I'd like us to build a seven-axis collaborative robot arm, with a gripper, a depth camera at the wrist and a sense of force at the tool. Our dealers sell to university labs and small workshops, where people work right beside the robot and move it from bench to bench. I expect 1,000 a year. The dealers do the repairs, so they must be able to exchange a joint's drive or the controller with hand tools.

It has to carry 5 kg at the tool flange, gripper and camera included, anywhere within a reach of at least 550 mm from the shoulder axis. Any one joint should manage 150°/s with that load, and the arm should return to a point within ±0.1 mm. Complete, it may weigh 10 kg and cover 130 x 180 mm of bench, where it's clamped down. It runs from one 24 V supply at no more than 200 W and talks to a PC by Ethernet, with no control cabinet beside it and no cables hanging along the arm. Customers' own tools need six M4 threads on a 49 mm circle, a 30 mm pilot and a 3 mm dowel hole. Our gripper only has to take light things, up to 60 mm wide and half a kilo. The arm should measure up to 150 N and 6 N m at the tool.

Hands will be near it. If the power fails, or someone hits the two-channel stop button, it must stop and hold its load. Benches get dusty and splashed, so IP54 please. Building one, gripper and camera included, should cost us less than €5,000.

## Design

**1. What a level, loaded arm asks of each joint**

Links of 256, 210 and 172.5 mm give 638.5 mm from shoulder to flange. The worst case is the arm stretched out level. The load alone then asks 5 × 9.81 × 0.6385 = 31 N m of J2, 19 N m of J4 and 8.5 N m of J6. The totals with the arm's own weight are estimates.

| Joint | Held, with own weight | Rated / peak | Motor at 3,000 rpm |
|---|---|---|---|
| J1, J2 | J2: 43 N m | 60 / 120 N m | 0.80 N m |
| J3, J4 | 24 N m | 30 / 60 N m | 0.50 N m |
| J5–J7 | J5, J6: 10.2 N m | 10 / 20 N m | 0.17 N m |

Motor torque is joint torque / ratio / 0.75 efficiency. J1 carries no weight about its axis, but it swings the same stretched arm as J2, so it gets the same drive.

**2. Three drive sizes instead of one**

One size for all seven joints would be simplest to stock. At an estimated 1,040, 750 and 445 g per drive, seven large ones would add 2.4 kg and bring the arm to 11.2 kg, over the limit. So there are three sizes, 70, 60 and 50 mm in diameter. The large and medium share shaft diameters, ball bearings, drive board, rear cover and all brake parts but one spring, which serves the cost aim and the dealers' stock.

**3. No backlash at 638 mm**

A planetary gear with 3 arcminutes of backlash would let the flange move 0.56 mm. Strain-wave gears of 100:1 and 80:1 avoid that, leave a hollow middle and give 180 and 225°/s. A ±0.1 mm error at full reach is only 0.009° at J2, so each joint has a second encoder on its output. Crossed rollers on circles of 61, 51.5 and 42 mm carry the tilt: an estimated 178, 108 and 53 N m, against about 43, 34 and 16 N m with the arm level.

**4. Wires through the middle**

Every output shaft has a tube with a 9 or 8 mm bore. One bus of five twisted pairs runs through it from drive board to drive board. Three pairs share the 8.3 A, so each carries 2.8 A. Separate motor cables would put 18 phase wires through J1 before any encoder wire; the bus has ten wires in all. J7 turns ±360°, so its wires twist between two grommets about 90 mm apart. The front grommet sits in a tube that passes through the force sensor without touching it.

**5. Joining links without flanges outside**

On a roll joint the next housing slides over the gear's output ring and is held by radial screws. At peak torque each takes 120 / 0.035 / 16 = 214 N on the large size, 250 N on the medium and 133 N on the small. An outside flange would need a larger shell and leave edges near hands. Silicone rings cover the screws. On a pitch joint the hub is bolted axially, reached from the far side under a cover.

**6. Curved hollow links**

Milled from solid, the shoulder would start as a block of about 82 × 113 × 138 mm, or 3.5 kg, and a straight cutter can't reach round its bend. At 1,000 a year, gravity dies with sand cores pay. The base and six housings are therefore A356, heat treated to T6 before machining. The housings' walls are mostly 3 to 3.5 mm, thickened inward at the throats of upper arm and forearm, where a brake stop bends them most.

**7. Stopping without breaking the gears**

On J1–J4 a spring pushes a 4 mm bolt between the spokes of a wheel on the motor shaft. From rest, the load sinks by about one spoke pitch at most: 60° / 100 = 0.6° at J2. A rigid wheel would stop a 3,000 rpm motor almost at once, and the moving arm with it, through the gear teeth. So the wheel slips between two linings, at 2 × 0.4 × 105 N × 13.7 mm = 1.15 N m. That is 115 N m at the joint, 2.7 times the held load. The medium size slips at 57 N m. In a stop, though, gear friction adds to the load on the teeth: up to 115 / 0.75 = 153 N m, over their 120 N m peak. Softer disc springs are needed, for 90 and 45 N m at most. A solenoid holds each bolt back with 1 W.

The wrist's rear housing is 31.5 mm inside, too narrow for this 33.6 mm wheel, and a brake there would add mass and cost. J5–J7 short their motor phases instead. This slows a falling load but does not hold it.

**8. Feeling force at the tool**

Motor current would cost nothing, but gear friction hides light contact. A 7075 flexure with four gauged spokes therefore sits between J7 and the tool. Its flange floats 0.1 mm from stops in both directions, which take over at an estimated 23 to 31 N m, at 0.7 of the spokes' yield stress. The tool face follows the given pattern.

The gripper is bought. Its rod pushes with 120 N, which two fingers share through 3:1 links: 20 N each. With friction of 0.5 they hold 20 N, and half a kilo weighs 5 N.

**9. A controller that drops out of the foot**

Two boards stand on the bottom cover, and the larger, 72 mm across, passes a 74 mm opening. On the upper arm they would load J2. Either stop channel cuts motor and brake power without software. Above 33 V a 4.7 ohm resistor burns braking energy: 33² / 4.7 = 232 W.

**Making**

- Base and six housings: gravity die cast with sand cores, T6, machined, painted. Bores and seats carry machining stock.
- Three access covers: moulded ABS, with draft. Twelve black rings: moulded silicone.
- Drive housings: turned and milled 6061. Shafts: turned 7075.
- Plates, shields, washers and brake wheels: laser cut. Gaskets and heat pads: die cut.
- Brake bolts, nuts, hubs and bushes: turned.
- Bought: gears, motors, bearings, magnets, solenoids, sockets, gripper, camera.

**Assembly and service**

1. Build and calibrate each drive on the bench, and the force sensor likewise.
2. Glue the foam ring into the foot. Fit the sockets to the panel and the panel to the base.
3. Work outward, one drive and one housing at a time, threading and plugging the bus.
4. Fit the access covers, the sensor, the tool end and the black rings.
5. Plug the controller below the foot and screw it in.
6. Fit the plate, camera and gripper.

To change the controller, a dealer takes the arm off its plate and removes four screws. To change a drive, he opens the arm from the tool inward as far as that joint.

**Check**

- 5 kg at the flange: missed narrowly. J6 needs about 10.2 N m in its worst pose, and J5 as much with the forearm level and the hand out sideways, against 10 rated; their 20 N m peak covers short holds. Loads held ahead of the flange must be lighter. The small drive needs a gear and motor rated for 12 N m: 10.2 and a tenth for the estimate make 11.2, and the rest is for what J7's brake and stronger drive add. Whether a gear 50 mm across can carry that has to be worked out with its maker.
- Reach: met, 638.5 mm against 550.
- 150°/s: to be tested. J2 needs 43 × 2.62 / 0.75 = 150 W, which leaves 50 W for the rest.
- ±0.1 mm: to be tested.
- 10 kg: to be checked. The arm as drawn weighs 8.8 kg complete, which leaves 1.2 kg for the brakes and stronger drives of J5–J7.
- Bench space: met by the plate, 110 × 160 mm of 130 × 180; the supply plug reaches 46 mm past it, above the bench.
- 24 V: met for arm and gripper, through one socket; missed for the camera, which takes 2 W from the computer and needs a 5 V feed from the tool board. 200 W: to be tested. The controller's limit is set at 200 W with no margin for peaks, and the joints can't all run fully loaded at full speed.
- Ethernet: met for the arm, with an RJ45 socket; missed for the camera, which talks to the PC by USB, so one with Ethernet has to be found. No cabinet: met, with both boards in the foot.
- No hanging cables: missed for the camera, whose USB lead runs outside. The gripper has a short outside lead at the tool end only. Question to the buyer: may the camera's lead stay outside, or is it worth developing one that fits beside the bus and survives J7's turns?
- Tool pattern: met, six M4 on 49 mm, a 30 mm pilot and a 3 mm dowel hole.
- Gripper: met, 70 mm for 60 and 20 N for 5.
- 150 N and 6 N m: to be tested at calibration.
- Stop and hold: J1–J4 hold a load at rest, but whether their bolts catch at full speed is to be tested. At 3,000 rpm a gap passes in 2 ms, in which the 0.2 N spring moves bolt and pin, 1.2 g, only about 0.3 mm; a stronger spring and solenoid have to be worked out first. Missed on J5–J7. There a full load sinks at an estimated 30°/s. Each needs a brake that holds without power; one for the narrow rear housing has to be worked out, and adds weight. The model that follows still lacks this and the other changes asked for here, and no arm may be sold before the wrist brakes, the softer disc springs and the shorter ranges of J2, J4 and J6 are in and the bolts of J1–J4 are shown to catch at full speed.
- IP54: missed so far, and to be tested once sealed. Alone, the bottom cover would leave a gap of 0.2 mm all round, so a foam ring lies above it, and its screws, which reach into the base, have a sealing patch. The round sockets and the buttons are sealed types, bedded in sealant. The network socket, the gripper and the camera, which has vents, are not sealed; types that are have to be found and fitted in. The access covers' six screws need sealing patches too.
- Exchange with hand tools: to be tried with a dealer.
- €5,000: not costed; bought parts, castings and labour have to be priced before release. Shared drive parts and castings serve it; brakes and stronger drives in the wrist will add to it.

Other weak spots: the gears have short cups, so their maker must confirm the torques. There are no hard stops; the controller sets the ranges. Without power, J5 and J7 can be turned by hand until the bus is overtwisted, so both need stops. At the end of its travel the forearm clears the elbow by an estimated 1.6 mm, which can pinch; the upper arm closes on the shoulder, and the hand on the wrist, about as far. The ranges of J2, J4 and J6 must end where 25 mm is left for a finger, as in ISO 13854, even after a joint has run on in a stop; the angles have to be worked out, and the arm will fold less far. A whole hand would need 100 mm, more than these joints can leave, so the controller must also limit the force with which they close to 140 N, which ISO/TS 15066 allows on a hand. The force sensor sits beyond these joints and gear friction blurs the motor current, so how the controller is to feel that force has to be worked out, and the limit measured before release. The speed at which the arm may strike a person is open too, and must be set by ISO/TS 15066: at 150°/s the stretched arm's flange does 1.7 m/s.

design.py (build123d, millimetres) builds the pieces and their assembly, and ends with product, the parts list, where each made piece names the folder of its shop programs. Its other words: bodies: what moves as one, the first standing still; joins: how the copies of a body hold; joints: a tree, each at 0 in the pose drawn; loops: pins that close a linkage; couples: gears, screws, belts and cables; followers: pushed along until they touch; springs: their two ends; order: each copy with the way it comes from, and how far; show: about six seconds of the product at work; stands: false if it is held, hung or bolted down; mounted: what a wall, door or bench holds; along: threaded on before the wire is fixed; yearly: how many are made in a year; spec: the ratings, loads, sizes and flows of such a product; drives: what moves each axis; tools: tool points with their payload; unit: two parts of one bought reducer or screw; harnesses: wires and cables with their ends, holds and runs, cut to length; tolerances: datums, sizes and fits that matter, by piece. Part 1 of 4:

FILE: design.py
"""Seven-axis collaborative arm for 5 kg, with its controller in the foot, a force sensor, a gripper and a wrist camera."""

from bisect import bisect
from collections import defaultdict, namedtuple
from functools import cache
from itertools import accumulate, cycle
from math import comb, cos, degrees, dist, hypot, inf, pi, radians, sin, tan, tanh

from build123d import *


# ---- Axes ----
SHOULDER_HEIGHT, UPPER_ARM_LENGTH, FOREARM_LENGTH, HAND_LENGTH = 240.5, 256, 210, 172.5
ROLL_SEAM = {1: 139.5, 3: 151, 5: 126, 7: 114}  # from the foot, or from the pitch axis before
POSE = {1: -11, 2: 15, 3: 0, 4: 68.5, 5: 11, 6: 75.5, 7: 55}
TRAVEL = {1: 178, 2: 130, 3: 178, 4: 135, 5: 178, 6: 128, 7: 360}

# ---- Fits and threads ----
SLIP, CLOSE, BOND, LEAD_IN = 0.03, 0.02, 0.04, 0.3  # play of a pilot, of the one that centres a motor on its reducer, and of a bonded seat; chamfer
PRESS, JOURNAL, FLOATING = 0.015, 0.006, 0.012  # grip on a bearing: seat N7, shaft k5; play of a ring that slides: g6 or H7
DOWEL_TIGHT, DOWEL_FREE = -0.02, 0.02  # reamed holes for ISO 2338 pins
DOWEL_EASY, DOWEL_POSITION = 0.06, 0.02  # their play in a hub or flange that a pilot centres; the zone of their position in the joints
DOWEL_SLOT = 0.2  # a reducer's dowels stand in radial slots, so much longer than wide: they carry torque, and leave the centring to the pilot
SEAM_GAP = 0.8
RING_DEPTH, RING_THICK, RING_STRETCH, SCREW_SINK = 1, 1.2, 0.4, 0.15  # black rings over the screw rows
CORD, CORD_DEPTH, CORD_WIDTH = 1, 0.8, 1.3  # O-rings and their grooves
GASKET, GASKET_WIDTH, FOAM_GAP = 1, 2, 0.7  # foam gaskets, squeezed by 30%
PITCH = {2: 0.4, 2.5: 0.45, 3: 0.5, 4: 0.7, 5: 0.8}
SMA_THREAD = 6.35  # 1/4-36 UNS
FINE_PITCH = {SMA_THREAD: 0.706, 9: 0.5, 12: 0.75, 14: 1}  # sockets and buttons
FLATS, SOCKET_RIM = {SMA_THREAD: 5.6, 9: 8.2, 14: 12.5}, {SMA_THREAD: 8, 9: 11, 14: 17}  # a socket's thread across its two flats; its flange and its nut
SOCKET_PLAY, SOCKET_FLANGE, SOCKET_NUT = 0.15, 1.2, 2  # the flange lies behind the wall
CLEARANCE = {2: 2.4, 2.5: 2.9, 3: 3.4, 4: 4.5, 5: 5.5}
CAP_HEAD = {2: (3.8, 1.5), 2.5: (4.5, 2), 3: (5.5, 2.5), 4: (7, 3), 5: (8.5, 4)}  # ISO 4762: head, key
FLAT_HEAD = 2.24  # ISO 10642: head over thread

# ---- Joint modules: z is the axis, toward the output; z = 0 is the front of the output bearing
BEARING_WIDTH, SHIM, PCB, COVER_THICK = 4, 0.5, 1.6, 2
SEAL_WIDTH, SEAL_ROOT, SEAL_RISE = 2.5, 3, 4.75  # PTFE ring: width; its groove and its pocket over the shaft squeeze the O-ring by an eighth
SEAL_STEP, SEAL_STOP, SEAL_POCKET = 0.1, 0.8, SEAL_WIDTH + 0.1  # the seal's land is thinner than the journal, so that the bearing passes over it
SEAL_LEAD = (0.7, 18)  # lead-in of the pocket for the O-ring, ISO 3601-2: depth, angle
PRELOAD_GAP, WAVE_WASHER = 0.7, (1.6, 0.2, 1.5, 15)  # before the front motor bearing; the washer's width, thickness, free height and newtons as fitted
END_FLOAT = 0.4  # behind the output shaft's front bearing, whose outer ring finds its place in the wave generator before its adhesive sets
BRIM, BRIM_WALL, PILOT_LAND = 4, 1.2, 2  # of the flange that carries the flexspline; the motor housing's spigot bears in its brim beyond the O-ring
DIAPHRAGM, CUP_BOSS = 0.4, 0.64  # the flexspline's floor, and the gap behind it; its boss over its diameter
KEY, KEY_LENGTH, KEY_DEPTH = 2, 5, 1.2  # the smallest section of DIN 6885, for the thin hollow shafts
BULKHEAD, FLANGE_PILOT, TUBE_RELIEF = 5.5, 1.5, 0.3
SPLINE_THREAD, TIP_ROOM = 6.5, 0.5  # depth of the threads in the circular spline's face; room under a screw's or a dowel's tip
BOARD_SCREWS, BOARD_BORE, BOARD_SPACER = (30, 150, 270), 7.5, 3
RIM, BOARD_LAND, RIM_RELIEF = 4, 3.8, (10, 0.8)  # the board stands on three lands; between them the rim is cut back: width, depth
HEAT_PAD = (100, 1)  # degrees and thickness; it is squeezed by a fifth
BUS_PLUGS, PLUG_RADIUS, PLUG_WINDOW = {"in": 228, "out": 312}, 13, (14, 7)
# Encoders: two rings with fine poles on their faces, whose fields die away within 2 mm. Track: pole pairs, pole width
OUTPUT_TRACK, NONIUS_STEP, OUTPUT_RING = (16, 2), 4, 23  # absolute, with 15 pairs on a second track further in
MOTOR_TRACK, MOTOR_RING = (28, 1.5), (24.4, 29)  # incremental, four pairs to each pair of the rotor
MAGNET_GAP, MAGNET_LAYER, MAGNET_HUB = 1.5, 1, 1.5  # the chips are 0.9 high
VOLTS, MOTOR_RPM, EFFICIENCY = 24, 3000, 0.75
GROMMET_SEAT, GROMMET_RIM, GROMMET_LIP, GROMMET_ROOM = 8, 9.5, 1.2, 16
RECESS, RECESS_DEPTH = 24, 1.5  # in the output flange, for the grommet and the tips of the hand cover's screws
# Brake: a spring pushes a bolt out of the bulkhead between the wheel's spokes; the solenoid's pin passes outside them and pushes it back
BOLT_AT, BOLT, BOLT_LENGTH, BRAKE_STROKE = 17, 4, 6.8, 1.6
BRAKE_SPRING, BRAKE_WIRE, BRAKE_COILS, BRAKE_FREE = (2.2, 5.2), 0.15, 13, 10.5  # 0.15 N on the risen bolt, 0.21 N on the one that is held back
SOLENOID_OHMS, SOLENOID_WATTS, SOLENOID_NEWTONS = 48, 1, 0.45  # when it holds
BRAKE_WHEEL, BRAKE_ROOT, BRAKE_DISC, BRAKE_SPOKES, BRAKE_CLEAR = 33.6, 29, 1.5, 6, 0.4
# The wheel slips between two dry linings (friction 0.4) just under the joint's peak torque, 2.5 times what the level, loaded arm asks
CLUTCH_SEAT, CLUTCH_BUSH, CLUTCH_PLAY, CLUTCH_SPRING, CLUTCH_PITCH = 24, 25.7, 0.2, 31, 0.5
CLUTCH_FLANGE, LINING, CLUTCH_GAP, CLUTCH_NUT, CLUTCH_TAB = 1, 0.5, 0.7, 2, 2.2
TAB_AT = (1.1 - CLUTCH_SEAT / 2 - CLUTCH_TAB, 0)  # the groove for the washer's tab is 1.1 deep, opposite the key
CLUTCH_STACK = (CLUTCH_FLANGE, LINING, BRAKE_DISC, LINING, SHIM, CLUTCH_GAP, CLUTCH_NUT)
BRAKE_HUB, CLUTCH_THREAD, HUB_NOSE = sum(CLUTCH_STACK), sum(CLUTCH_STACK[4:]), BULKHEAD - BEARING_WIDTH + BRAKE_CLEAR
BOLT_TIP = CLUTCH_FLANGE + LINING  # behind the bulkhead, when pushed back
SOLENOID_AT, SOLENOID, SOLENOID_LENGTH, SOLENOID_THREAD, BRAKE_PIN = 18, 8, 12, PCB + BOARD_SPACER + COVER_THICK, 1.5
BRAKE_PLUG, COVER_FLAT = (13.5, 42), 16.5  # radius, angle; the flat clears the upper arm's waist


class Post:
    """A row of pins on the stator, and its socket under the drive board."""

    def __init__(t, radius, angle, count, pin, pitch):
        t.radius, t.angle, t.count, t.pin, t.pitch = radius, angle, count, pin, pitch
        t.place, t.row, t.width, t.socket = Rot(0, 0, angle - 90) * Pos(0, radius), (count - 1) * pitch, pin + 1, round(2 * pitch)
        t.slot, t.room = t.width + 0.2, pitch + 2


class Shafting:
    """Shafts, bearings and rear end, which the large and the medium module share."""

    def __init__(s, name, bore, tube, nose, shaft, seat, rear, board, cup, terminals, posts, bundle, bearings, brake):
        s.name, s.bore, s.tube, s.nose, s.shaft, s.seat = name, bore, tube, nose, shaft, seat
        s.rear, s.board, s.cup, s.posts = rear, board, cup, {use: Post(terminals, *sizes) for use, sizes in posts.items()}
        s.bundle, s.bearings, s.brake = bundle, bearings, brake
        s.collar, s.seal_land, s.tail, s.screws = shaft + 2.4, shaft - SEAL_STEP, shaft - BOND, (rear - RIM) / 2


class Module:
    """One size of joint, and the levels along its axis."""

    def __init__(s, name, core, shell, d, body, flex, bolts, outputs, count, screw, radial, fan, clock, race, spline, disc, web, flange, stator, air, stack, coil, band, ring, ratio, torque, dowel, clutch, grams):
        s.name, s.core, s.shell, s.d, s.body, s.flex = name, core, shell, d, body, flex
        s.bolts, s.outputs, s.count, s.screw, s.radial, s.fan = bolts, outputs, count, screw, radial, fan
        s.clock, s.race, s.spline, s.disc, s.web, s.flange = clock, race, spline, disc, web, flange
        s.stator, s.air, s.stack, s.coil, s.band, s.ring = stator, air, stack, coil, band, ring
        s.ratio, s.torque, s.dowel, s.clutch, s.grams = ratio, torque, dowel, clutch, grams
        s.speed, s.motor_torque = 6 * MOTOR_RPM / ratio, torque / ratio / EFFICIENCY
        s.amps = round(s.motor_torque * MOTOR_RPM * pi / 30 / (3 * VOLTS / 6 ** 0.5), 1)  # rms in a phase, at rated torque
        s.pilot, s.rollers, s.spigot, s.socket = int(body - 3), (flex + d) / 2 - 1, stator + 1, ring + 4
        s.rim, s.well, s.screw_length, s.dowel_reach = d - 2, outputs + CAP_HEAD[screw][0] + 1, round(4 * screw), (dowel[1] - disc) / 2
        s.output_face, s.web_top, s.wave_front = spline + disc, spline + disc + web, spline - 2.5
        s.nose_end = s.wave_front - BEARING_WIDTH - 1
        s.nose_root = s.nose_end - 7
        s.front = -race - BRIM
        s.pilot_end = s.front + CORD_DEPTH + PILOT_LAND + LEAD_IN
        s.seal = s.pilot_end - SEAL_STOP - SEAL_POCKET
        s.bearing = s.seal - SHIM - PRELOAD_GAP - BEARING_WIDTH
        s.stack_front = s.bearing - 1 - coil
        s.stack_rear = s.stack_front - stack
        s.shield = s.stack_rear - coil - 1
        s.rear_bearing = s.shield - SHIM - BEARING_WIDTH
        s.end = s.shield - SHIM - BULKHEAD
        s.board = s.end - core.cup
        s.magnets = s.board + MAGNET_GAP
        s.tube_end = s.magnets + MAGNET_LAYER
        s.shaft_end = s.tube_end + MAGNET_HUB
        s.cover = s.board - PCB - BOARD_SPACER
        s.keys = [(core.nose, (s.nose_end + s.nose_root) / 2), (core.shaft, s.stack_front - stack / 2)] + [(core.shaft, s.rear_bearing - KEY_LENGTH / 2 - 0.5)] * core.brake
        s.half_band = band + SEAM_GAP / 2
        s.lid_screws = body / 2 - 10


# terminals: radius of the stator's posts; posts: angle, number of pins, their diameter and pitch
WIDE = Shafting("Arm", bore=9, tube=12, nose=18, shaft=20, seat=27, rear=47, board=48, cup=12.5, terminals=18.8, posts={"motor": (90, 3, 1.5, 3.5), "thermistor": (210, 2, 1, 2.54)},
                bundle=5, bearings=("6704", "6701"), brake=True)
SLIM = Shafting("Wrist", bore=8, tube=10, nose=15, shaft=17, seat=23, rear=39.5, board=45, cup=6, terminals=16.2, posts={"motor": (90, 3, 1, 2.54)},
                bundle=3.6, bearings=("6703", "6700"), brake=False)
# flex: the pitch circle of the reducer's teeth; disc, web, flange: thickness of the output flange, of the hub that is bolted on it, and of the motor housing's flange
# radial: thread and length of the screws under the black rings; fan: their number on each side and the angle between them; clock: the turn of their row in the circular spline, clear of its axial holes
# clutch: thickness and newtons of the brake's disc spring
# grams: outer ring, inner ring, flexspline, circular spline, wave generator, stator, rotor
LARGE = Module("Large", WIDE, shell=82, d=70, body=57, flex=54, bolts=64, outputs=61, count=8, screw=3, radial=(2.5, 8), fan=(8, 15), clock=22.5, race=13, spline=10.5, disc=2.5, web=3.5, flange=4,
               stator=52, air=33, stack=20, coil=3.5, band=3.5, ring=7, ratio=100, torque=60, dowel=(3, 8), clutch=(0.45, 105), grams=(124, 25, 87, 111, 79, 225, 72))
MEDIUM = Module("Medium", WIDE, shell=71, d=60, body=47, flex=45, bolts=54, outputs=51.5, count=6, screw=3, radial=(2.5, 8), fan=(4, 40), clock=10, race=11.5, spline=9.5, disc=2.5, web=3.5, flange=4,
                stator=42, air=28, stack=18, coil=2.5, band=2.5, ring=7, ratio=80, torque=30, dowel=(3, 8), clutch=(0.4, 65), grams=(88, 17, 65, 79, 51, 130, 35))
SMALL = Module("Small", SLIM, shell=58, d=50, body=39.5, flex=36, bolts=45, outputs=42, count=6, screw=2.5, radial=(2, 6), fan=(3, 60), clock=15, race=8.5, spline=8.5, disc=2, web=3, flange=3,
               stator=35, air=23.5, stack=12, coil=2.25, band=2.5, ring=6, ratio=80, torque=10, dowel=(2.5, 8), clutch=None, grams=(49, 10, 44, 53, 31, 64, 15))
MODULE = {1: LARGE, 2: LARGE, 3: MEDIUM, 4: MEDIUM, 5: SMALL, 6: SMALL, 7: SMALL}
PLATE_SCREW = 8  # length of the screws through a roll joint's grommet plate

# ---- Links: a domed barrel on Y, from back to mouth, and a neck that runs down Z to a round foot.
# Rows of the neck: z, half width, y from, y to, fullness (2 is an ellipse). fair
Link = namedtuple("Link", "foot head length mouth back edge crown blend fade fair wall neck swell", defaults=[0])
SWELL_REACH = 30  # swell: how far the room is drawn in for a thick wall at the throat, where the neck bends into the hub; it dies away over this length
SHOULDER = Link(LARGE, LARGE, SHOULDER_HEIGHT - ROLL_SEAM[1] - LARGE.half_band, 18.5, -72, 19, 150, 12, 0.5, 5, 3.5, (
    (-88, 41, -41, 41, 2), (-79, 39.5, -43, 39.5, 2), (-69, 34.5, -48, 30, 2.05), (-59, 29, -54, 15, 2.15), (-49, 27, -60, 5, 2.3),
    (-38, 29, -65, 0, 2.5), (-22, 34, -69.5, -2, 2.9), (-5, 32, -70, -4, 2.9), (20, 15, -50, -15, 2), (26, 2, -34, -30, 2)))
UPPER_ARM = Link(MEDIUM, LARGE, ROLL_SEAM[3] - MEDIUM.half_band, -SHOULDER.mouth - LARGE.band - SEAM_GAP, -52, 12, 220, 8, 1.5, 0, 3.5, (
    (-104, 35.5, -35.5, 35.5, 2), (-88, 34.5, -36.5, 35, 2), (-75, 31, -40, 24, 2), (-63, 27.5, -43.5, 2, 2.1), (-53, 26, -46.5, -16, 2.4),
    (-43, 27, -48.5, -26, 2.8), (-28, 31.5, -50, -27, 3), (-10, 33, -50, -27, 3), (15, 18, -44, -29, 2), (25, 2, -39, -35, 2)), swell=6.5)
ELBOW = Link(MEDIUM, MEDIUM, UPPER_ARM_LENGTH - ROLL_SEAM[3] - MEDIUM.half_band, 17.5, -68, 19, 110, 10, 0.5, 6, 3.5, (
    (-96, 35.5, -35.5, 35.5, 2), (-83, 33.5, -38, 33, 2), (-70, 30, -44, 15, 2.05), (-57, 28, -51, 3, 2.15), (-44, 28, -58, -1, 2.3),
    (-30, 30, -63.5, -3, 2.5), (-15, 31, -66.5, -4, 2.7), (0, 28, -66, -5, 2.7), (17, 14, -48, -15, 2), (22, 2, -34, -30, 2)))
FOREARM = Link(SMALL, MEDIUM, ROLL_SEAM[5] - SMALL.half_band, -ELBOW.mouth - MEDIUM.band - SEAM_GAP, -48, 11, 180, 8, 1.5, 0, 3, (
    (-85, 29, -29, 29, 2), (-69, 28, -32.5, 28.5, 2), (-57, 24.5, -38, 17, 2), (-48, 22, -42, -6, 2.2), (-37.5, 23.5, -44.5, -24, 2.7),
    (-24, 28.5, -46, -25, 3), (-8, 30, -46, -25, 3), (12, 16, -41, -27, 2), (20, 2, -36, -32, 2)), swell=5)
WRIST = Link(SMALL, SMALL, FOREARM_LENGTH - ROLL_SEAM[5] - SMALL.half_band, 13.5, -56, 19, 80, 8, 0.5, 5, 3, (
    (-74, 29, -29, 29, 2), (-65, 27.5, -31, 27.5, 2), (-54, 23.5, -37, 19, 2.05), (-44, 22, -43, 8, 2.15), (-33, 23, -48.5, 0, 2.3),
    (-21, 25, -53, -3, 2.4), (-9, 25.5, -54.5, -4, 2.4), (2, 23, -53, -5, 2.4), (13, 12, -40, -12, 2), (18, 2, -28, -24, 2)))
HAND = Link(SMALL, SMALL, ROLL_SEAM[7] - SMALL.half_band, -WRIST.mouth - SMALL.band - SEAM_GAP, -40, 9, 150, 7, 1.5, 0, 3, (
    (-68, 29, -29, 29, 2), (-57, 28.5, -31, 28.5, 2), (-47, 24.5, -34.5, 15, 2), (-39, 20, -36.5, -5, 2.2), (-30.5, 17.5, -38, -20, 2.6),
    (-20, 20, -38.5, -21, 2.8), (-6, 23, -38.5, -21, 3), (10, 13, -34, -22, 2), (16, 2, -30, -26, 2)))
LINK = {1: ("Shoulder", SHOULDER), 2: ("Upper arm", UPPER_ARM), 3: ("Elbow", ELBOW), 4: ("Forearm", FOREARM), 5: ("Wrist", WRIST), 6: ("Hand", HAND)}
STOCK, CORE_PRINT = 1.5, 18  # machining stock, and the length of the sand core's prints
HUB_CONE, WIRE_WAY = 35, 9  # the slope from a hub's web down into the throat, from the axis; width of the wires' way over it
LID_WALL, LID_SKIRT, LID_LIP, LID_FLOOR, LID_PLAY = 2, 3, 1.5, 2, 0.3  # access covers on the far side
LID_LEAD, PRY_WIDTH, PRY_GAP = (1, 20), 5, 0.6  # the O-ring's lead-in: depth, angle; notch under the lip for a blade

# ---- Base: the panel looks toward -x
PLATE, PLATE_CORNER = (110, 160, 8), 11.5
BASE_TOP = ROLL_SEAM[1] - LARGE.half_band
BASE_FLARE = [(53.5, 0), (53.1, 12), (50.5, 30), (44.8, 52), (42.1, 72), (41.5, 92)]  # radius, height
BELL_WALL, BASE_WALL, BASE_FLOOR, BASE_OPENING = 5, 4, 7, 74
FOOT_BOLTS, FOOT_SEAT, SCALLOP, SCALLOP_TOP, SCALLOP_FLARE = 95, 8.5, 9.6, (100, 12), 15  # the scallops widen upward (height, width) and outward
FOOT_ANGLES = (-120, -40, 40, 120)  # the foot screws leave a third of the circle to the connector box
BOTTOM_COVER, BOTTOM_RECESS, BOTTOM_GASKET, BOTTOM_SCREWS, BOTTOM_ANGLES = 87, 2.5, 77, 80, (-140, -60, 60, 140)
BOX_FACE, BOX_WIDTH, BOX_TOP, BOX_DRAFT, PANEL_WALL = 42.5, 62, 76, 2, 3.6
BOX_SPREAD, BOX_CORNER, BOX_BEVEL = 6, 3, 1  # its sides spread downward with the bell, in degrees; radius of its top edges; bevel round its face
LEDGE, LEDGE_SLOPE = 8, 15  # the foot stays round under the panel
PANEL, PANEL_CORNER, PANEL_MIDDLE, PANEL_SCREWS, WINDOW = (54, 63, 3), 5, 41.5, (46, 50), (39, 58, 3.5)
GASKET_REBATE = (WINDOW[0] + 2 * GASKET_WIDTH, WINDOW[1] + 2 * GASKET_WIDTH, WINDOW[2] + GASKET_WIDTH)
NETWORK, AERIAL, SERVICE, SIGNALS, SUPPLY, SWITCH = (-2.5, 63), (15, 66), (-13, 49.5), (4, 45), (-10, 33), (11, 27)  # y, z
PANEL_SOCKETS = {"Aerial": (AERIAL, SMA_THREAD), "Service": (SERVICE, 9), "Signal": (SIGNALS, 9), "Supply": (SUPPLY, 14)}  # place, thread
JACK, JACK_DEPTH, JACK_SCREWS, SOCKET_DEPTH, SWITCH_THREAD = (16, 14), 16, 21.6, 12, 12
POWER_BOARD, STANDOFFS = 72, (6, 12)
RESISTOR, RESISTOR_AT, RESISTOR_HOLE, RESISTOR_LEGS = (15.8, 20.7, 5), (-25, 10), 5.3, (10.16, 19)  # TO-247: body, its screw, that from its end; the legs' pitch and reach
STACK_POSTS, REAR_POST = [(6, 29), (6, -29), (30, 0)], (-24, -21)
CONTROL_EDGE = 1  # the control board covers the power board from here forward

# ---- Tool end: z runs from the J7 seam toward the tool
FLANGE_FACE = HAND_LENGTH - ROLL_SEAM[7]
SPOKES, SPOKE_WIDTH, SPOKE_TURN, SENSOR_HUB, SENSOR_BORE, HUB_SCREWS = (16, 22), 5, -10, 22, 46, 15.5
LEAF_AT, LEAF, LEAF_SLOT, LEAF_FLOOR = 19.5, 1.5, (22, 2.2), 14.6  # each spoke ends on a leaf
# Overload stops: the flange floats between four lugs of the rim and the heads of four bushes, and meets them at 23 to 31 N m, at 0.7 of the flexure's yield stress
STOP_CIRCLE, STOP_LUG, STOP_GAP, STOP_BUSH, STOP_HEAD = 39, 7, 0.1, 5, (8, 1.2)
STOP_BAND, STOP_BAND_TURNED_OVER = 0.012, 0.03  # plus or minus, on the faces that set the gaps: cut in one chucking, and in two
GUIDE_END, GUIDE_BORE, GUIDE_GROMMET, TOOL_BUNDLE = 36.5, 6.5, (4.5, 6, 1), 3  # J7's wire guide; its grommet's seat, rim and wall
TOOL_START, TOOL_FLOOR, TOOL_BORE, SENSOR_FLANGE = 23.5, 49.5, 48, 6
SENSOR_END, SENSOR_RECESS, SENSOR_GASKET = TOOL_START - FOAM_GAP, 48.5, (48.5, 55)
TOOL_BOLTS, TOOL_PILOT, TOOL_RECESS = 49, 30, 7
FITTINGS_AT, SOCKET_ANGLE, BUTTON_ANGLES, FITTING_SEAT = 39, -90, (-158, -22), 27.5
BUTTON, FITTING_THREAD, TOOL_SOCKET_DEPTH, TOOL_WALL = 13, 9, 8, 3.4
SOCKET_FLAT = (17.4, 6.2, 45)  # in the bore, under the socket's flange: length and width of its cut, and where it ends
TOOL_BOARD, TOOL_BOARD_SCREWS, GAUGE_LEAD = 46, 38, 16
ADAPTER, SPACER_DISC, GRIPPER_SCREWS = 10, 5, (20, 14)
TOOL_DOWEL, DOWEL_REACH, ADAPTER_BORE, GRIPPER_DOWELS = 3, 4, 16, 26
ADAPTER_POCKET = (19, 39.5, 8)  # a ring under the disc, which spares the wrist 20 g: inside, outside, depth
BRACKET_ANGLE, BRACKET_AT, BRACKET_EYE, BRACKET_REACH, BRACKET_TAB, BRACKET_FOOT, EYE_HOLES = 125, 16, 14, 42, (15, 19.5), 33, 5.6
# The camera: z runs down from its black lid
CAMERA_ROWS = ((0, 78, 28), (6, 78.8, 29.6), (13, 78.4, 29.4), (23, 75.5, 26), (33, 71, 20.5))  # z, length, depth
CAMERA_NOSE, CAMERA_LID, CAMERA_BEZEL = 17, 2, (37.5, 0.7)  # where the oval ends begin; the lid's thickness; the bezel's face and its step
CAMERA_TILT, CAMERA_LEAN, CAMERA_EYE = 15.5, 13, (-18.5, 18.4, 5.6)  # about the eye's axis; of the seat for the eye, and its middle
CAMERA_PAD, PAD_FACE, PAD_BEVEL = ((-25, 15), (9, 15), (12.5, 37.5), (-25, 37.5)), 19.5, 4  # corners; its face at z = 0, which leans like the seat
VENT_MIDDLE, VENT_PITCH, VENT_COUNT, VENT_ROWS = -8.5, 2.1, 15, ((20, 4.5), (24.5, 1.2))  # rows: z, height
CAMERA_BOSS = (4, 10.5, 6)  # x, y, radius
GRIPPER_NECK, GRIPPER_THICK, GRIPPER_CHEEK = 33, 25, 3
OUTER_PIVOT, INNER_PIVOT, FINGER_LINK, FINGER_CRANK, GRIP_HALF = (35, 81.5), (24, 86.5), 42, 14, 19.5

# ---- Plugs on the boards, and the nets on their pins
POWER_PLUGS = {"J1": (-11, -10), "J2": (-12, 26), "J3": (-17, 11), "J4": (-6, -25)}
CONTROL_PLUGS = {"J1": (8, -17.5), "J2": (6, -4), "J3": (6, 8), "J4": (8, 21.4), "J5": (28, 9)}
TOOL_PLUGS = {"J1": (0, 9), "J2": (0, 16), "J3": (0, -9), "J4": (-12, 6), "J5": (12, 6)}
SUPPLY_AMPS, CHOPPER_VOLTS = 8.3, 33  # 200 W at 24 V, for the whole arm; the most that braking lifts the bus to
BUS_NETS = ("+24V", "GND") * 3 + ("LOGIC", "ARMED", "CANH", "CANL")
STACK_NETS = ("+3V3", "GND", "CANH", "CANL", "STOP1", "STOP2", "GND", "VBUS", "VHALF", "VARMED")
SIGNAL_NETS = ("STOP1", "RETURN1", "STOP2", "RETURN2", "RS485A", "RS485B", "IO1", "IO2", "GND")
NETWORK_NETS, SERVICE_NETS = ("TX+", "TX-", "RX+", "RX-"), ("USB_SENSE", "GND", "USB_DM", "USB_DP")
GAUGE_NETS = ("+2V5", "GND", *[f"G{k}{side}" for k in range(1, 7) for side in "PN"])
TOOL_NETS = ("TOOL24V", "GND", "RS485A", "RS485B", "IO1", "IO2")


def button_nets(colour):
    return f"{colour}_KEY", "GND", f"{colour}_LAMP", "GND"


# ---- Sculpted bodies ----

def between(rows, z):
    """The row at z, on smooth curves through the rows that never overshoot them."""
    z = min(max(z, rows[0][0]), rows[-1][0])
    k = min(bisect(rows, (z, inf)), len(rows) - 1) - 1
    h = rows[k + 1][0] - rows[k][0]
    t, out = (z - rows[k][0]) / h, []
    for i in range(1, len(rows[0])):
        p, q, r = [(rows[j + 1][i] - rows[j][i]) / (rows[j + 1][0] - rows[j][0]) if 0 <= j < len(rows) - 1 else 0 for j in (k - 1, k, k + 1)]
        a, b = [2 * u * v / (u + v) if u * v > 0 else 0 for u, v in ((p, q), (q, r))]
        out.append((1 - t) ** 2 * ((1 + 2 * t) * rows[k][i] + t * h * a) + t * t * ((3 - 2 * t) * rows[k + 1][i] + (t - 1) * h * b))
    return out


@cache
def faired(link):
    """The neck's rows at even steps, each a bell-weighted mean of its neighbours, so that the skin's curvature has no jumps."""
    if not link.fair:
        return link.neck
    weights, rows = [comb(16, k) / 2 ** 16 for k in range(17)], []
    for z in range(top := link.neck[-1][0], -round(link.length), -2)[::-1]:
        step = link.fair / 2 * tanh((z + link.length) / 20) * tanh((top - z) / 20)
        near = [between(link.neck, z + step * k) for k in range(-8, 9)]
        rows.append((z, *(sum(w * v for w, v in zip(weights, sizes)) for sizes in zip(*near))))
    return rows


def skin_depth(link, x, y, z):
    """How far a point lies under a link's skin: its domed barrel and its neck, blended."""
    def neck(x, y, row):
        half, y0, y1, n = row
        return (abs(x / half) ** n + abs((2 * y - y0 - y1) / (y1 - y0)) ** n) ** (1 / n) - 1
    r, row, e = hypot(x, z), between(rows := faired(link), z), 0.01
    a, b = r - link.head.shell / 2 + link.edge, link.back - y + r * r / (2 * link.crown) + link.edge
    barrel = link.edge - hypot(max(a, 0), max(b, 0)) - min(max(a, b), 0)
    f = neck(x, y, row)
    waist = -f * e / (hypot(neck(x + e, y, row) - f, neck(x, y + e, row) - f, neck(x, y, between(rows, z + e)) - f) + 1e-9)
    waist = min(waist, link.neck[-1][0] - z)
    k = max(min(link.blend, link.blend - z * bool(link.fair), (link.mouth - y) * link.fade, (y - link.back) / 3), 1e-6)
    return max(barrel, waist) + max(k - abs(barrel - waist), 0) ** 3 / (6 * k * k)


def crossing(f, start, step):
    """The first place from start on at which f falls below zero."""
    while f(start + step) > 0:
        start += step
    for _ in range(14):
        step /= 2
        start += step * (f(start + step) > 0)
    return start


def ridge(under, link, wall, side):
    """The link's outline in its middle plane, from foot to mouth in half millimetres: side 1 through the throat, side -1 over the back."""
    line, way = [(side * (link.foot.shell / 2 - wall), -link.length)], pi / 2
    while line[-1][0] < link.mouth or line[-1][1] < -link.head.shell / 2 - 0.5:
        y, z = line[-1]
        way = crossing(lambda w: under(0, y + cos(w) / 2, z + sin(w) / 2), way + side * 0.8, -side * 0.2)
        line.append((y + cos(way) / 2, z + sin(way) / 2))
    line[-1] = (link.mouth, -side * (link.head.shell / 2 - wall))
    return [(k, y, z) for k, (y, z) in enumerate(line)]


def swollen(link, row):
    """Half a section of a link's room, from throat to back, drawn in for the swell: fully at the throat, by half at the side."""
    gain = lambda z: link.swell * cos(pi / 2 * min(abs(z + link.head.shell / 2) / SWELL_REACH, 1)) ** 2
    across, step = (row[-1] - row[0]).normalized(), pi / (len(row) - 1)
    return [p + (across * (1 + cos(k * step)) - Vector(sin(k * step), 0, 0)) * gain(p.Z) / 2 for k, p in enumerate(row)]


@cache
def sculpted(link, wall=0.0, count=36, spokes=14):
    """A link's body, or with a wall its room: one loft that bends from the round foot on Z to the round mouth on Y."""
    under = lambda x, y, z: skin_depth(link, x, y, z) - wall
    throat, back = ridge(under, link, wall, 1), ridge(under, link, wall, -1)
    reach = lambda line, height: next(k for k, y, z in line if z > height)
    pairs = [(-20, -20), (0, 0), (reach(throat, link.neck[0][0]),) * 2, (min(throat, key=lambda p: p[1])[0], reach(back, -link.head.shell / 6)), (throat[-1][0], back[-1][0]), (throat[-1][0] + 4, back[-1][0] + 20)]
    run = [0, *accumulate(dist(a, b) for a, b in zip(pairs, pairs[1:]))]
    grid = []
    for i in range(count + 1):
        a, b = between([(s, *p) for s, p in zip(run, pairs)], run[1] + (run[-2] - run[1]) * i / count)
        near, far = Vector(0, *between(throat, a)), Vector(0, *between(back, b))
        (_, y, z), (_, dy, dz), inner = (near + far) / 2, (near - far) / 2, 0 < i < count
        half = crossing(lambda x: under(x, y, z), 0, 4) if inner else hypot(dy, dz)
        ray = lambda s, w: (s * half * sin(w), y + s * dy * cos(w), z + s * dz * cos(w))
        spot = lambda w: ray(crossing(lambda s: min(under(*ray(s, w)), 1.03 - s * cos(w)), 0.4, 0.1) if inner else 1, w)
        grid.append([near, *(Vector(spot(pi * k / spokes)) for k in range(1, spokes)), far])
    for _ in range(4):  # fairs the throat
        grid[1:-1] = [[q + (p + r - 2 * q) * min(max(0.5 - k / spokes, 0), 0.3) for k, (p, q, r) in enumerate(zip(*three))] for three in zip(grid, grid[1:], grid[2:])]
    if wall and link.swell:
        grid[1:-1] = [swollen(link, row) for row in grid[1:-1]]
    sections = [Wire([Edge.make_spline(row, [(row[1].X * 1.008, 0, 0), (-row[-2].X * 1.008, 0, 0)], parameters=list(range(spokes + 1)), scale=False)]) for row in grid]
    right = Shell.make_loft(sections).face()
    left = right.mirror(Plane.YZ)
    rims = [e for side in (right, left) for e in side.edges().sort_by(Axis.Z) if abs((e @ 0.5).X) > 1]
    return Solid(Shell([right, left, Face(Wire(rims[0::2])), Face(Wire(rims[1::2]))]))


# ---- Features ----

def polar(radius, angle):
    return radius * cos(radians(angle)), radius * sin(radians(angle))


def profile(*corners, plane=Plane.XY):
    """Half the section of a round piece about the plane's z: corners are (diameter, z) or (diameter, z, chamfer)."""
    spots, points = [Vector(c[0] / 2, 0, c[1]) for c in corners], []
    for k, (corner, p) in enumerate(zip(corners, spots)):
        points += [p + (q - p).normalized() * corner[2] for q in (spots[k - 1], spots[(k + 1) % len(spots)])] if len(corner) > 2 else [p]
    return plane * Face(Wire.make_polygon(points))


def ring(inside, outside, z0, z1, plane=Plane.XY):
    return profile((inside, z0), (outside, z0), (outside, z1), (inside, z1), plane=plane)


def axis_of(plane):
    return Axis(plane.origin, plane.z_dir)


def bolt_circle(diameter, count, z, start=0, down=False):
    """Places on a circle that look along +z, or along -z."""
    return [Pos(*polar(diameter / 2, start + 360 * k / count), z) * Rot(180 * down, 0, 0) for k in range(count)]


def on_rim(diameter, z, angle):
    """A place on a cylinder that looks outward."""
    return Rot(0, 0, angle) * Pos(diameter / 2, 0, z) * Rot(0, 90, 0)


def screw_row(s, diameter, z):
    """Radial screws in two fans, which keep clear of the link's throat."""
    count, step = s.fan
    return [on_rim(diameter, z, side + step * (k - (count - 1) / 2)) for side in (0, 180) for k in range(count)]


def ring_bolts(s, z, down=False):
    return bolt_circle(s.bolts, s.count, z, 90, down)


def output_bolts(s, z, down=False):
    return bolt_circle(s.outputs, s.count, z, 90 + 180 / s.count, down)


def dowels(s, z):
    return bolt_circle(s.outputs, 2, z, 90 + 360 / s.count)


def tapped(places, d, depth):
    """Blind threads, drilled three pitches deeper."""
    with Locations(*places):
        Cylinder(d / 2, depth, align=BELOW, mode=Mode.SUBTRACT)
        Cylinder((d - PITCH[d]) / 2, depth + 3 * PITCH[d], align=BELOW, mode=Mode.SUBTRACT)


def drilled(places, d, depth):
    with Locations(*places):
        Cylinder(d / 2, depth, align=BELOW, mode=Mode.SUBTRACT)


def countersunk(places, d, depth, sink=0.0):
    """Holes for ISO 10642 screws whose heads lie sink below the face."""
    over = 0.1
    mouth = FLAT_HEAD * d + 2 * (sink + over)
    sunk = Solid.revolve(profile((0, over), (mouth, over), (CLEARANCE[d], over - (mouth - CLEARANCE[d]) / 2), (CLEARANCE[d], -depth), (0, -depth)), 360, Axis.Z)
    with Locations(*[place * Rot(0, 0, 40) for place in places]):
        add(sunk, mode=Mode.SUBTRACT)


def double_d(place, thread, play=0.0):
    """The section of a socket's thread with its flats, or with play the hole that keeps it from turning."""
    with BuildSketch(Plane(place), mode=Mode.PRIVATE) as section:
        Circle((thread + play) / 2)
        Rectangle(FLATS[thread] + play, 2 * thread, mode=Mode.INTERSECT)
    return section.sketch


def hub_keyway(bore):
    Box(bore / 2 + KEY - KEY_DEPTH + 0.2, KEY, 200, align=(Align.MIN, Align.CENTER, Align.CENTER), mode=Mode.SUBTRACT)


ABOVE, BELOW = (Align.CENTER, Align.CENTER, Align.MIN), (Align.CENTER, Align.CENTER, Align.MAX)
FLIP = Rot(180, 0, 0)


# ---- Standard parts ----

def make_cap_screw(d, length):
    """ISO 4762."""
    head, key = CAP_HEAD[d]
    with BuildPart() as p:
        revolve(profile((0, -length), (d, -length, 0.12 * d), (d, 0), (head, 0), (head, d, 0.1 * d), (0, d)))
        with BuildSketch(Plane.XY.offset(d)):
            RegularPolygon(key / 2, 6, major_radius=False)
        extrude(amount=-0.55 * d, mode=Mode.SUBTRACT)
    return p.part


def make_flat_screw(d, length):
    """ISO 10642."""
    with BuildPart() as p:
        revolve(profile((0, -length), (d, -length, 0.1 * d), (d, -(FLAT_HEAD - 1) * d / 2), (FLAT_HEAD * d, 0), (0, 0)))
        with BuildSketch():
            RegularPolygon(0.32 * d, 6, major_radius=False)
        extrude(amount=-0.44 * d, mode=Mode.SUBTRACT)
    return p.part


def make_dowel(d, length):
    """ISO 2338."""
    with BuildPart() as p:
        revolve(profile((0, 0), (d, 0, 0.1 * d), (d, length, 0.1 * d), (0, length)))
    return p.part


def make_o_ring(bore):
    with BuildPart() as p:
        Torus((bore + CORD) / 2, CORD / 2)
    return p.part


def make_inner_ring(bore):
    d, w = bore + 2, BEARING_WIDTH
    with BuildPart() as p:
        revolve(profile((bore, 0), (d, 0), (d, w / 2 - 0.8), (d + 1.6, w / 2), (d, w / 2 + 0.8), (d, w), (bore, w)))
    return p.part


def make_outer_ring(bore, outside):
    """With its two seals, which lie below the faces."""
    d, w = bore + 2.1, BEARING_WIDTH
    with BuildPart() as p:
        revolve(profile((d, 0.3), (outside - 2, 0.3), (outside - 2, 0), (outside, 0), (outside, w), (outside - 2, w), (outside - 2, w - 0.3), (d, w - 0.3), (d, w / 2 + 0.8), (d + 1.6, w / 2), (d, w / 2 - 0.8)))
    return p.part


def make_wave_washer(c):
    (width, thick, *_), r = WAVE_WASHER, c.seat / 2 - 0.2
    rise = PRELOAD_GAP + 0.2 - thick
    edges = [Edge.make_spline([(*polar(radius, a), rise * sin(radians(1.5 * a)) ** 2 - 0.1) for a in range(0, 360, 15)], periodic=True, parameters=list(range(25))) for radius in (r - width, r)]
    with BuildPart() as p:
        add(Solid.extrude(Face.make_surface_from_curves(*edges), (0, 0, thick)))
    return p.part


def make_key():
    with BuildPart() as p:
        with BuildSketch():
            SlotOverall(KEY_LENGTH, KEY)
        extrude(amount=KEY)
    return p.part


def make_sleeve(bore, d, length):
    with BuildPart() as p:
        revolve(ring(bore, d, 0, length))
    return p.part


def make_grommet(bore, seat=GROMMET_SEAT, rim=GROMMET_RIM, wall=COVER_THICK):
    """A slit rubber grommet that grips the bus wires."""
    with BuildPart() as p:
        revolve(profile((bore, -GROMMET_LIP, 0.4), (rim, -GROMMET_LIP, 0.6), (rim, 0), (seat, 0), (seat, wall), (rim, wall), (rim, wall + GROMMET_LIP, 0.6), (bore, wall + GROMMET_LIP, 0.4)))
    return p.part


# ---- Strain-wave reducer with its crossed-roller bearing, and the frameless motor

def roller_row(s, d):
    """The corners of a bearing ring's land and raceway, from the rear on; the rollers run before the radial screws."""
    half = s.race / 8
    middle = -LEAD_IN - half
    return [(d, middle - half - 0.5), (d, middle - half), (d + 2 * half, middle), (d, middle + half)]


def reducer_holes(s):
    """The tapped holes of the fixed ring and of the circular spline: places, thread, depth. All are blind."""
    (thread, length), row = s.radial, s.band + s.ring / 2
    depth = length + RING_DEPTH + SCREW_SINK - (s.shell - s.d) / 2 + TIP_ROOM
    return {"outer ring": [(ring_bolts(s, -s.race, down=True), s.screw, s.screw_length - s.flange - BRIM + 2 * TIP_ROOM), (screw_row(s, s.d, -row), thread, depth)],
            "circular spline": [(output_bolts(s, s.spline), s.screw, SPLINE_THREAD), (bolt_circle(s.outputs, 2, s.spline, 90), 2, SPLINE_THREAD),
                                ([Rot(0, 0, s.clock) * at for at in screw_row(s, s.d, SEAM_GAP + row)], thread, depth)]}


def make_reducer_outer_ring(s):
    (_, end), *raceway = roller_row(s, s.rollers)
    with BuildPart() as p:
        revolve(profile((s.rollers, 0.5), (s.rim - 1, 0.5), (s.rim, 0), (s.d, 0, LEAD_IN), (s.d, -s.race, LEAD_IN), (s.body + 0.6, -s.race), (s.body + 0.6, 1 - s.race),
                        (s.flex + 1, 1 - s.race), (s.flex + 1, end - 0.2), (s.rollers, end - 0.2), *raceway))
        for holes in reducer_holes(s)["outer ring"]:
            drilled(*holes)
    return p.part


def make_reducer_inner_ring(s):
    """It is in one with the circular spline."""
    d = s.rollers - 0.1
    row = roller_row(s, d)
    with BuildPart() as p:
        revolve(profile((s.flex + 1, SEAM_GAP), (s.flex + 1, row[0][1]), *row, (d, SEAM_GAP)))
    return p.part


def make_flexspline(s):
    """A thin cup: its open end carries the teeth, and the boss in its floor is welded to a flange, whose brim is clamped."""
    tip, bore, groove, boss, back = s.spline - 2, s.flex - 1.6, s.pilot + 2 * CORD_WIDTH, round(CUP_BOSS * s.flex), s.pilot_end + 0.3
    wall, hole = back + BRIM_WALL, s.core.shaft + 1
    floor = wall + DIAPHRAGM
    with BuildPart() as p:
        revolve(profile((bore, tip), (s.flex - 0.2, tip), (s.flex - 0.2, 0.5), (bore + 0.8, -0.5), (bore + 0.8, floor), (boss, floor), (boss, wall), (hole, wall),
                        (hole, floor + 2 * DIAPHRAGM), (boss, floor + 2 * DIAPHRAGM), (boss, floor + DIAPHRAGM), (bore, floor + DIAPHRAGM)))
        revolve(profile((hole, wall), (s.body, wall), (s.body, -s.race), (s.d - 0.4, -s.race), (s.d - 0.4, s.front), (groove, s.front),
                        (groove, s.front + CORD_DEPTH), (s.pilot, s.front + CORD_DEPTH), (s.pilot, back), (hole, back)))
        drilled(ring_bolts(s, -s.race), CLEARANCE[s.screw], BRIM)
    return p.part

def make_circular_spline(s):
    """As wide as the fixed ring: the next link sits on it."""
    groove = s.flex + 2 * CORD_WIDTH
    with BuildPart() as p:
        revolve(profile((s.flex, SEAM_GAP), (s.d - SLIP, SEAM_GAP, LEAD_IN), (s.d - SLIP, s.spline, 0.5), (groove, s.spline), (groove, s.spline - CORD_DEPTH), (s.flex, s.spline - CORD_DEPTH)))
        for holes in reducer_holes(s)["circular spline"]:
            drilled(*holes)
        with BuildSketch(*[Plane(at.position, (at.position.X, at.position.Y, 0)) for at in dowels(s, s.spline)]):
            SlotCenterToCenter(DOWEL_SLOT, s.dowel[0] + DOWEL_FREE)
        extrude(amount=-s.dowel_reach - TIP_ROOM, mode=Mode.SUBTRACT)
    return p.part


def make_wave_generator(s):
    """The cam, hollowed from behind, with its keyed hub and its flexible ball bearing; a rib parts the hub's bore from the seat of the output shaft's bearing, and stays clear of it."""
    rim, cam, front, rear, bore, seat = s.flex - 1.7, round(0.75 * s.flex), s.wave_front, 0.5, s.core.nose, s.wave_front - BEARING_WIDTH - END_FLOAT
    with BuildPart() as p:
        revolve(profile((bore + SLIP, front, LEAD_IN), (rim, front), (rim, rear), (cam - 4, rear), (cam - 4, front - 3), (bore + 5, front - 3), (bore + 5, s.nose_root),
                        (bore - PRESS, s.nose_root, 0.5), (bore - PRESS, s.nose_end + 0.2), (bore - 1.5, s.nose_end + 0.2), (bore - 1.5, seat), (bore + SLIP, seat)))
        for z in (rear, front - 1.5):
            revolve(ring(cam, rim - 2, z, z + 1.5), mode=Mode.SUBTRACT)
        with Locations((s.core.nose / 2, 0, s.nose_root)):
            Box(2 * (KEY - KEY_DEPTH + 0.2), KEY, s.nose_end - s.nose_root, align=ABOVE, mode=Mode.SUBTRACT)
    return p.part


def post_outline(t, z, width):
    """The outline round a row of terminal pins."""
    with BuildSketch(Plane(Pos(0, 0, z) * t.place), mode=Mode.PRIVATE) as slot:
        SlotCenterToCenter(t.row, width)
    return slot.sketch


def make_stator(s):
    """Twelve teeth, each with its coil. The phases, and in the larger motors the winding's thermistor, end as pins in moulded posts, which clock shield and rear housing and plug into the drive board."""
    inner, outer = s.air / 2 + 0.5, s.stator / 2 - 1.8
    with BuildPart() as p:
        revolve(ring(s.air, s.stator - BOND, s.stack_rear, s.stack_front))
        with Locations((0, 0, s.stack_front - s.stack / 2)):
            with PolarLocations((inner + outer) / 2, 12):
                Box(outer - inner, 0.48 * inner, s.stack + 2 * s.coil)
            with PolarLocations(s.air / 2, 12, 15):
                Box(2.4, 0.6, s.stack, mode=Mode.SUBTRACT)
        for t in s.core.posts.values():
            top = s.board + t.socket + 0.5
            extrude(post_outline(t, top, t.width), amount=s.stack_rear - top)
            with Locations(Pos(0, 0, top) * t.place), GridLocations(t.pitch, 0, t.count, 1):
                Cylinder(t.pin / 2, t.socket - 1, align=BELOW)
        chamfer(p.edges().group_by(Axis.Z)[0], LEAD_IN)
    return p.part


def make_post_socket(t):
    """Soldered under the drive board; z = 0 is the board."""
    with BuildPart() as p:
        with BuildSketch():
            SlotCenterToCenter(t.row, t.pitch)
        extrude(amount=t.socket)
        with Locations((0, 0, t.socket)), GridLocations(t.pitch, 0, t.count, 1):
            CounterSinkHole(t.pin / 2, t.pin / 2 + 0.4, t.socket - 1, 90)
    return p.part


def make_rotor(s):
    """Fourteen magnets on a keyed ring."""
    d = s.air - 0.7
    with BuildPart() as p:
        revolve(profile((s.core.shaft + BOND, s.stack_rear), (d, s.stack_rear), (d, s.stack_front), (s.core.shaft + BOND, s.stack_front, 0.5)))
        with PolarLocations(d / 2, 14, 180 / 14):
            Box(2.4, 0.8, 200, mode=Mode.SUBTRACT)
        hub_keyway(s.core.shaft)
    return p.part


def track_radius(pairs, pole):
    return pairs * pole / pi


def make_motor_magnet(c):
    """A steel cup with the magnet on its rim; z = 0 is that face. The hub stands on the brake's hub or on the bearing."""
    (inside, outside), web = MOTOR_RING, MAGNET_LAYER + MAGNET_HUB
    top = c.cup - MAGNET_GAP + BULKHEAD - BEARING_WIDTH - (HUB_NOSE + BRAKE_HUB) * c.brake
    with BuildPart() as p:
        revolve(profile((inside, 0), (outside, 0), (outside, web + 1), (c.collar, web + 1), (c.collar, top), (c.tail + BOND, top, 0.2), (c.tail + BOND, web), (inside, web)))
    return p.part


def make_output_magnet(c):
    """A steel disc with the magnet on its face, z = 0; it sits on the end of the output shaft's tube."""
    top = MAGNET_LAYER + MAGNET_HUB - 0.2
    with BuildPart() as p:
        revolve(profile((c.bore, 0, LEAD_IN), (OUTPUT_RING, 0), (OUTPUT_RING, 2), (c.tube + 1.8, 2), (c.tube + 1.8, top), (c.tube + BOND, top), (c.tube + BOND, MAGNET_LAYER), (c.bore, MAGNET_LAYER)))
    return p.part


def make_solenoid():
    """A tubular push solenoid, screwed in up to its collar; z = 0 is its nose."""
    room, collar = 1 + BRAKE_STROKE + 7, -SOLENOID_THREAD
    with BuildPart() as p:
        revolve(profile((0, -SOLENOID_LENGTH), (SOLENOID, -SOLENOID_LENGTH, 0.4), (SOLENOID, 0, 0.4), (BRAKE_PIN + 0.06, 0), (BRAKE_PIN + 0.06, -1), (3.56, -1), (3.56, -room), (0, -room)))
        with BuildSketch(Plane.XY.offset(collar)):
            RegularPolygon(5, 6, major_radius=False, rotation=30)
            Circle(SOLENOID / 2, mode=Mode.SUBTRACT)
        extrude(amount=-2)
    return p.part


def make_brake_pin():
    """The solenoid's plunger, pushed out."""
    tip = WIDE.cup - BOLT_TIP
    with BuildPart() as p:
        revolve(profile((0, -8), (3.5, -8), (3.5, -1), (BRAKE_PIN, -1), (BRAKE_PIN, tip, 0.15), (0, tip)))
    return p.part


def make_clutch_lining():
    with BuildPart() as p:
        revolve(ring(CLUTCH_SEAT + CLUTCH_PLAY, BRAKE_ROOT, 0, LINING))
    return p.part


# ---- Made pieces of the modules

def make_brake_spring():
    d, length = BRAKE_SPRING
    with BuildPart() as p:
        revolve(ring(d - 2 * BRAKE_WIRE, d, 0, length))
    return p.part


def make_brake_bolt():
    """Slides in the bulkhead, which takes the wheel's whole load; it is round, and free to turn. Its spring lies inside it. z = 0 is its tip."""
    bore, floor = BRAKE_SPRING[0] + 0.2, BOLT_TIP + BULKHEAD - BRAKE_SPRING[1]
    with BuildPart() as p:
        revolve(profile((0, 0), (BOLT - SLIP, 0, 0.1), (BOLT - SLIP, BOLT_LENGTH, 0.2), (bore, BOLT_LENGTH), (bore, floor), (0, floor)))
    return p.part


def rear_screws(s, diameter):
    return [on_rim(diameter, s.end + BULKHEAD / 2, a) for a in (60, 180, 300)]


def make_motor_housing(s):
    c, flange, pilot = s.core, s.front - s.flange, s.pilot - CLOSE
    pocket, (lead, angle) = c.shaft + SEAL_RISE, SEAL_LEAD
    with BuildPart() as p:
        revolve(profile((c.shaft + 1, s.pilot_end), (pilot, s.pilot_end, LEAD_IN), (pilot, s.front), (s.d - 0.4, s.front), (s.d - 0.4, flange, 0.2), (s.body, flange), (s.body, s.end),
                        (s.spigot, s.end, LEAD_IN), (s.spigot, s.shield), (s.stator, s.shield), (s.stator, s.stack_front), (s.stator - 1.6, s.stack_front), (s.stator - 1.6, s.bearing),
                        (c.seat + FLOATING, s.bearing, LEAD_IN), (c.seat + FLOATING, s.seal), (pocket + 2 * lead * tan(radians(angle)), s.seal), (pocket, s.seal + lead),
                        (pocket, s.seal + SEAL_POCKET), (c.shaft + 1, s.seal + SEAL_POCKET)))
        drilled(ring_bolts(s, s.front), CLEARANCE[s.screw], s.flange)
        countersunk(rear_screws(s, s.body), 2, 3, SCREW_SINK)
    return p.part


def board_screws(c, z):
    return [Pos(*polar(c.screws, a), z) * FLIP for a in BOARD_SCREWS]


def rear_blank(s):
    c, face = s.core, s.shield - SHIM
    step = [(s.body, s.end), (s.body, s.end - 2, 0.5), (c.rear, s.end - 2)] if s.body > c.rear else [(c.rear, s.end)]
    with BuildPart() as p:
        revolve(profile((c.seat + FLOATING, face, LEAD_IN), (s.spigot - SLIP, face, LEAD_IN), (s.spigot - SLIP, s.end), *step, (c.rear, s.board), (c.rear - 2 * RIM, s.board), (c.rear - 2 * RIM, s.end),
                        (c.seat - 2, s.end), (c.seat - 2, s.rear_bearing), (c.seat + FLOATING, s.rear_bearing)))
    return p.part


def rim_reliefs(c):
    """From which angle to which the middle of the cutter runs that cuts the rim back."""
    half = degrees((BOARD_LAND + RIM_RELIEF[0]) / 2 / c.screws)
    return [(a + half, a + 120 - half) for a in BOARD_SCREWS]


def make_rear_housing(s):
    c, face = s.core, s.shield - SHIM
    with BuildPart() as p:
        add(rear_blank(s))
        with BuildSketch(Plane.XY.offset(s.board)):
            for start, end in rim_reliefs(c):
                SlotArc(Edge.make_three_point_arc(*[polar(c.screws, a) for a in (start, (start + end) / 2, end)]), RIM_RELIEF[0])
        extrude(amount=RIM_RELIEF[1], mode=Mode.SUBTRACT)
        for t in c.posts.values():
            extrude(post_outline(t, face, t.slot), amount=-BULKHEAD - 0.5, mode=Mode.SUBTRACT)
            extrude(post_outline(t, s.board, t.room), amount=c.cup - 0.5, mode=Mode.SUBTRACT)  # 1 mm clear of the socket and its pads
        if c.brake:
            drilled([Pos(BOLT_AT, 0, face)], BOLT + DOWEL_FREE, BULKHEAD)
        tapped(rear_screws(s, s.spigot), 2, 4)
        tapped(board_screws(c, s.board), 2, 4)
    return p.part


def make_heat_pad():
    """Leads the bridges' heat from the drive board's ground copper into the rear housing's rim. The grade is ceramic-filled silicone, 3 W/m K"""
    (span, thick), t = HEAT_PAD, WIDE.posts["motor"]
    with BuildPart() as p:
        with BuildSketch() as outline:
            Circle(WIDE.rear / 2)
            Circle(WIDE.rear / 2 - RIM, mode=Mode.SUBTRACT)
            Polygon((0, 0), *[polar(WIDE.rear, t.angle + side * span / 2) for side in (-1, 1)], align=None, mode=Mode.INTERSECT)
            with Locations(t.place):
                SlotCenterToCenter(t.row, t.room, mode=Mode.SUBTRACT)
            fillet(outline.vertices(), 0.5)
        extrude(amount=thick)
    return p.part


def make_motor_shaft(s):
    """It is tight only under its two bearings."""
    c, recess, journal, front = s.core, s.shaft_end + BEARING_WIDTH, s.core.shaft + JOURNAL, s.bearing + BEARING_WIDTH
    with BuildPart() as p:
        revolve(profile((c.tube + 1, s.nose_end), (c.nose - BOND, s.nose_end, LEAD_IN), (c.nose - BOND, s.nose_root), (c.seal_land, s.nose_root, LEAD_IN), (c.seal_land, front + LEAD_IN), (journal, front), (journal, s.bearing),
                        (c.collar, s.bearing), (c.collar, s.stack_front), (journal, s.stack_front), (journal, s.rear_bearing), (c.tail, s.rear_bearing - LEAD_IN), (c.tail, s.shaft_end, 0.2),
                        (c.nose - PRESS, s.shaft_end, 0.2), (c.nose - PRESS, recess), (c.tube + 3, recess), (c.tube + 1, recess + 1)))
        with BuildSketch(*[Plane(on_rim(d - 2 * KEY_DEPTH, z, 0)) for d, z in s.keys]):
            SlotOverall(KEY_LENGTH, KEY)
        extrude(amount=KEY, mode=Mode.SUBTRACT)
    return p.part


def tube_relief(s):
    """The corners of the relief between the two bearing lands of the output shaft."""
    d, front, rear = s.core.tube, s.wave_front - BEARING_WIDTH, s.shaft_end + BEARING_WIDTH + 0.5
    return [(d + JOURNAL, front), (d - TUBE_RELIEF, front - 1), (d - TUBE_RELIEF, rear + 1), (d - FLOATING, rear)]


def make_output_shaft(s):
    """The output flange, with the tube that takes the wires and the output's magnet to the rear. The front bearing slips over the rear land."""
    c, pilot, recess = s.core, s.spline - FLANGE_PILOT, s.output_face - RECESS_DEPTH
    with BuildPart() as p:
        revolve(profile((c.bore, recess, 1), (RECESS, recess), (RECESS, s.output_face), (s.rim, s.output_face, LEAD_IN), (s.rim, s.spline), (s.flex - SLIP, s.spline), (s.flex - SLIP, pilot, LEAD_IN),
                        (c.tube + 1.8, pilot), (c.tube + 1.8, s.wave_front), (c.tube + JOURNAL, s.wave_front), *tube_relief(s), (c.tube - FLOATING, s.tube_end, 0.2), (c.bore, s.tube_end, 0.4)))
        drilled(output_bolts(s, s.output_face), CLEARANCE[s.screw], s.disc)
        drilled(dowels(s, s.output_face), s.dowel[0] + DOWEL_TIGHT, s.disc)
        countersunk(bolt_circle(s.outputs, 2, s.output_face, 90), 2, s.disc)
    return p.part


def make_rotor_spacer(s):
    """Holds the rotor against its collar, and stops the rear bearing's inner ring."""
    length = s.stack_rear - s.shield + SHIM
    with BuildPart() as p:
        revolve(profile((s.core.shaft + 0.1, 0), (s.core.collar, 0, 0.2), (s.core.collar, length, 0.2), (s.core.shaft + 0.1, length)))
    return p.part


def make_shaft_seal(c):
    """An O-ring presses it lightly onto the hard-anodised motor shaft; it is meant to rub. The grade is carbon-filled PTFE"""
    rim, root, lip = c.shaft + SEAL_RISE - 0.2, c.shaft + SEAL_ROOT, (SEAL_WIDTH - CORD_WIDTH) / 2
    with BuildPart() as p:
        revolve(profile((c.seal_land, 0, LEAD_IN), (rim, 0), (rim, lip), (root, lip), (root, SEAL_WIDTH - lip), (rim, SEAL_WIDTH - lip), (rim, SEAL_WIDTH), (c.seal_land, SEAL_WIDTH, LEAD_IN)))
    return p.part


def make_seal_retainer(c):
    with BuildPart() as p:
        with BuildSketch():
            Circle(c.seat / 2 - 0.15)
            Circle(c.shaft / 2 + 1.5, mode=Mode.SUBTRACT)
        extrude(amount=SHIM)
    return p.part


def make_shield(s):
    """Keeps the motor's field from the encoders, and shuts the rear bearing's outer ring in."""
    with BuildPart() as p:
        with BuildSketch():
            Circle(s.spigot / 2 - 0.15)
            Circle(s.core.seat / 2 - 0.9, mode=Mode.SUBTRACT)
            for t in s.core.posts.values():
                with Locations(t.place * Pos(0, -t.width / 2 - 0.3)):
                    RectangleRounded(t.row + t.width + 0.6, 20, 1, align=(Align.CENTER, Align.MIN), mode=Mode.SUBTRACT)
        extrude(amount=SHIM)
    return p.part


def make_brake_hub():
    """Keyed on the motor shaft: a nose on the bearing, a flange for the first lining, and M24 x 0.5 for the nut; z runs rearward from the flange."""
    bore = WIDE.tail + BOND
    with BuildPart() as p:
        revolve(profile((bore, -HUB_NOSE, LEAD_IN), (CLUTCH_SEAT, -HUB_NOSE, 0.2), (CLUTCH_SEAT, 0), (BRAKE_ROOT, 0), (BRAKE_ROOT, CLUTCH_FLANGE), (CLUTCH_SEAT, CLUTCH_FLANGE), (CLUTCH_SEAT, BRAKE_HUB, LEAD_IN), (bore, BRAKE_HUB, LEAD_IN)))
        hub_keyway(WIDE.shaft)
        with BuildSketch(Plane.XY.offset(BRAKE_HUB)):
            with Locations(TAB_AT):
                SlotOverall(2 * CLUTCH_TAB, CLUTCH_TAB)
        extrude(amount=-CLUTCH_THREAD - LINING, mode=Mode.SUBTRACT)
    return p.part


def make_clutch_bush():
    """The wheel turns on it when it slips."""
    with BuildPart() as p:
        revolve(profile((CLUTCH_SEAT + 0.05, 0), (CLUTCH_BUSH, 0), (CLUTCH_BUSH, BRAKE_DISC - 0.2, 0.1), (CLUTCH_SEAT + 0.05, BRAKE_DISC - 0.2, 0.1)))
    return p.part


def make_clutch_washer():
    """Its tab keeps the wheel's drag from the disc spring and the nut."""
    with BuildPart() as p:
        with BuildSketch():
            Circle(BRAKE_ROOT / 2)
            Circle((CLUTCH_SEAT + CLUTCH_PLAY) / 2, mode=Mode.SUBTRACT)
            with Locations((TAB_AT[0] + CLUTCH_TAB / 2, 0)):
                Circle((CLUTCH_TAB - CLUTCH_PLAY) / 2)
        extrude(amount=SHIM)
    return p.part


def make_brake_wheel():
    """The bolt rises between its spokes."""
    with BuildPart() as p:
        with BuildSketch() as star:
            Circle(BRAKE_ROOT / 2)
            with PolarLocations(BRAKE_WHEEL / 2, BRAKE_SPOKES, 180 / BRAKE_SPOKES):
                Rectangle(10, 3)
            fillet([v for v in star.vertices() if abs(hypot(v.X, v.Y) - BRAKE_ROOT / 2) < 0.01 and abs(v.Y) > 0.1], 1)
            Circle(BRAKE_WHEEL / 2, mode=Mode.INTERSECT)
            Circle((CLUTCH_BUSH + CLUTCH_PLAY) / 2, mode=Mode.SUBTRACT)
        extrude(amount=BRAKE_DISC)
    return p.part
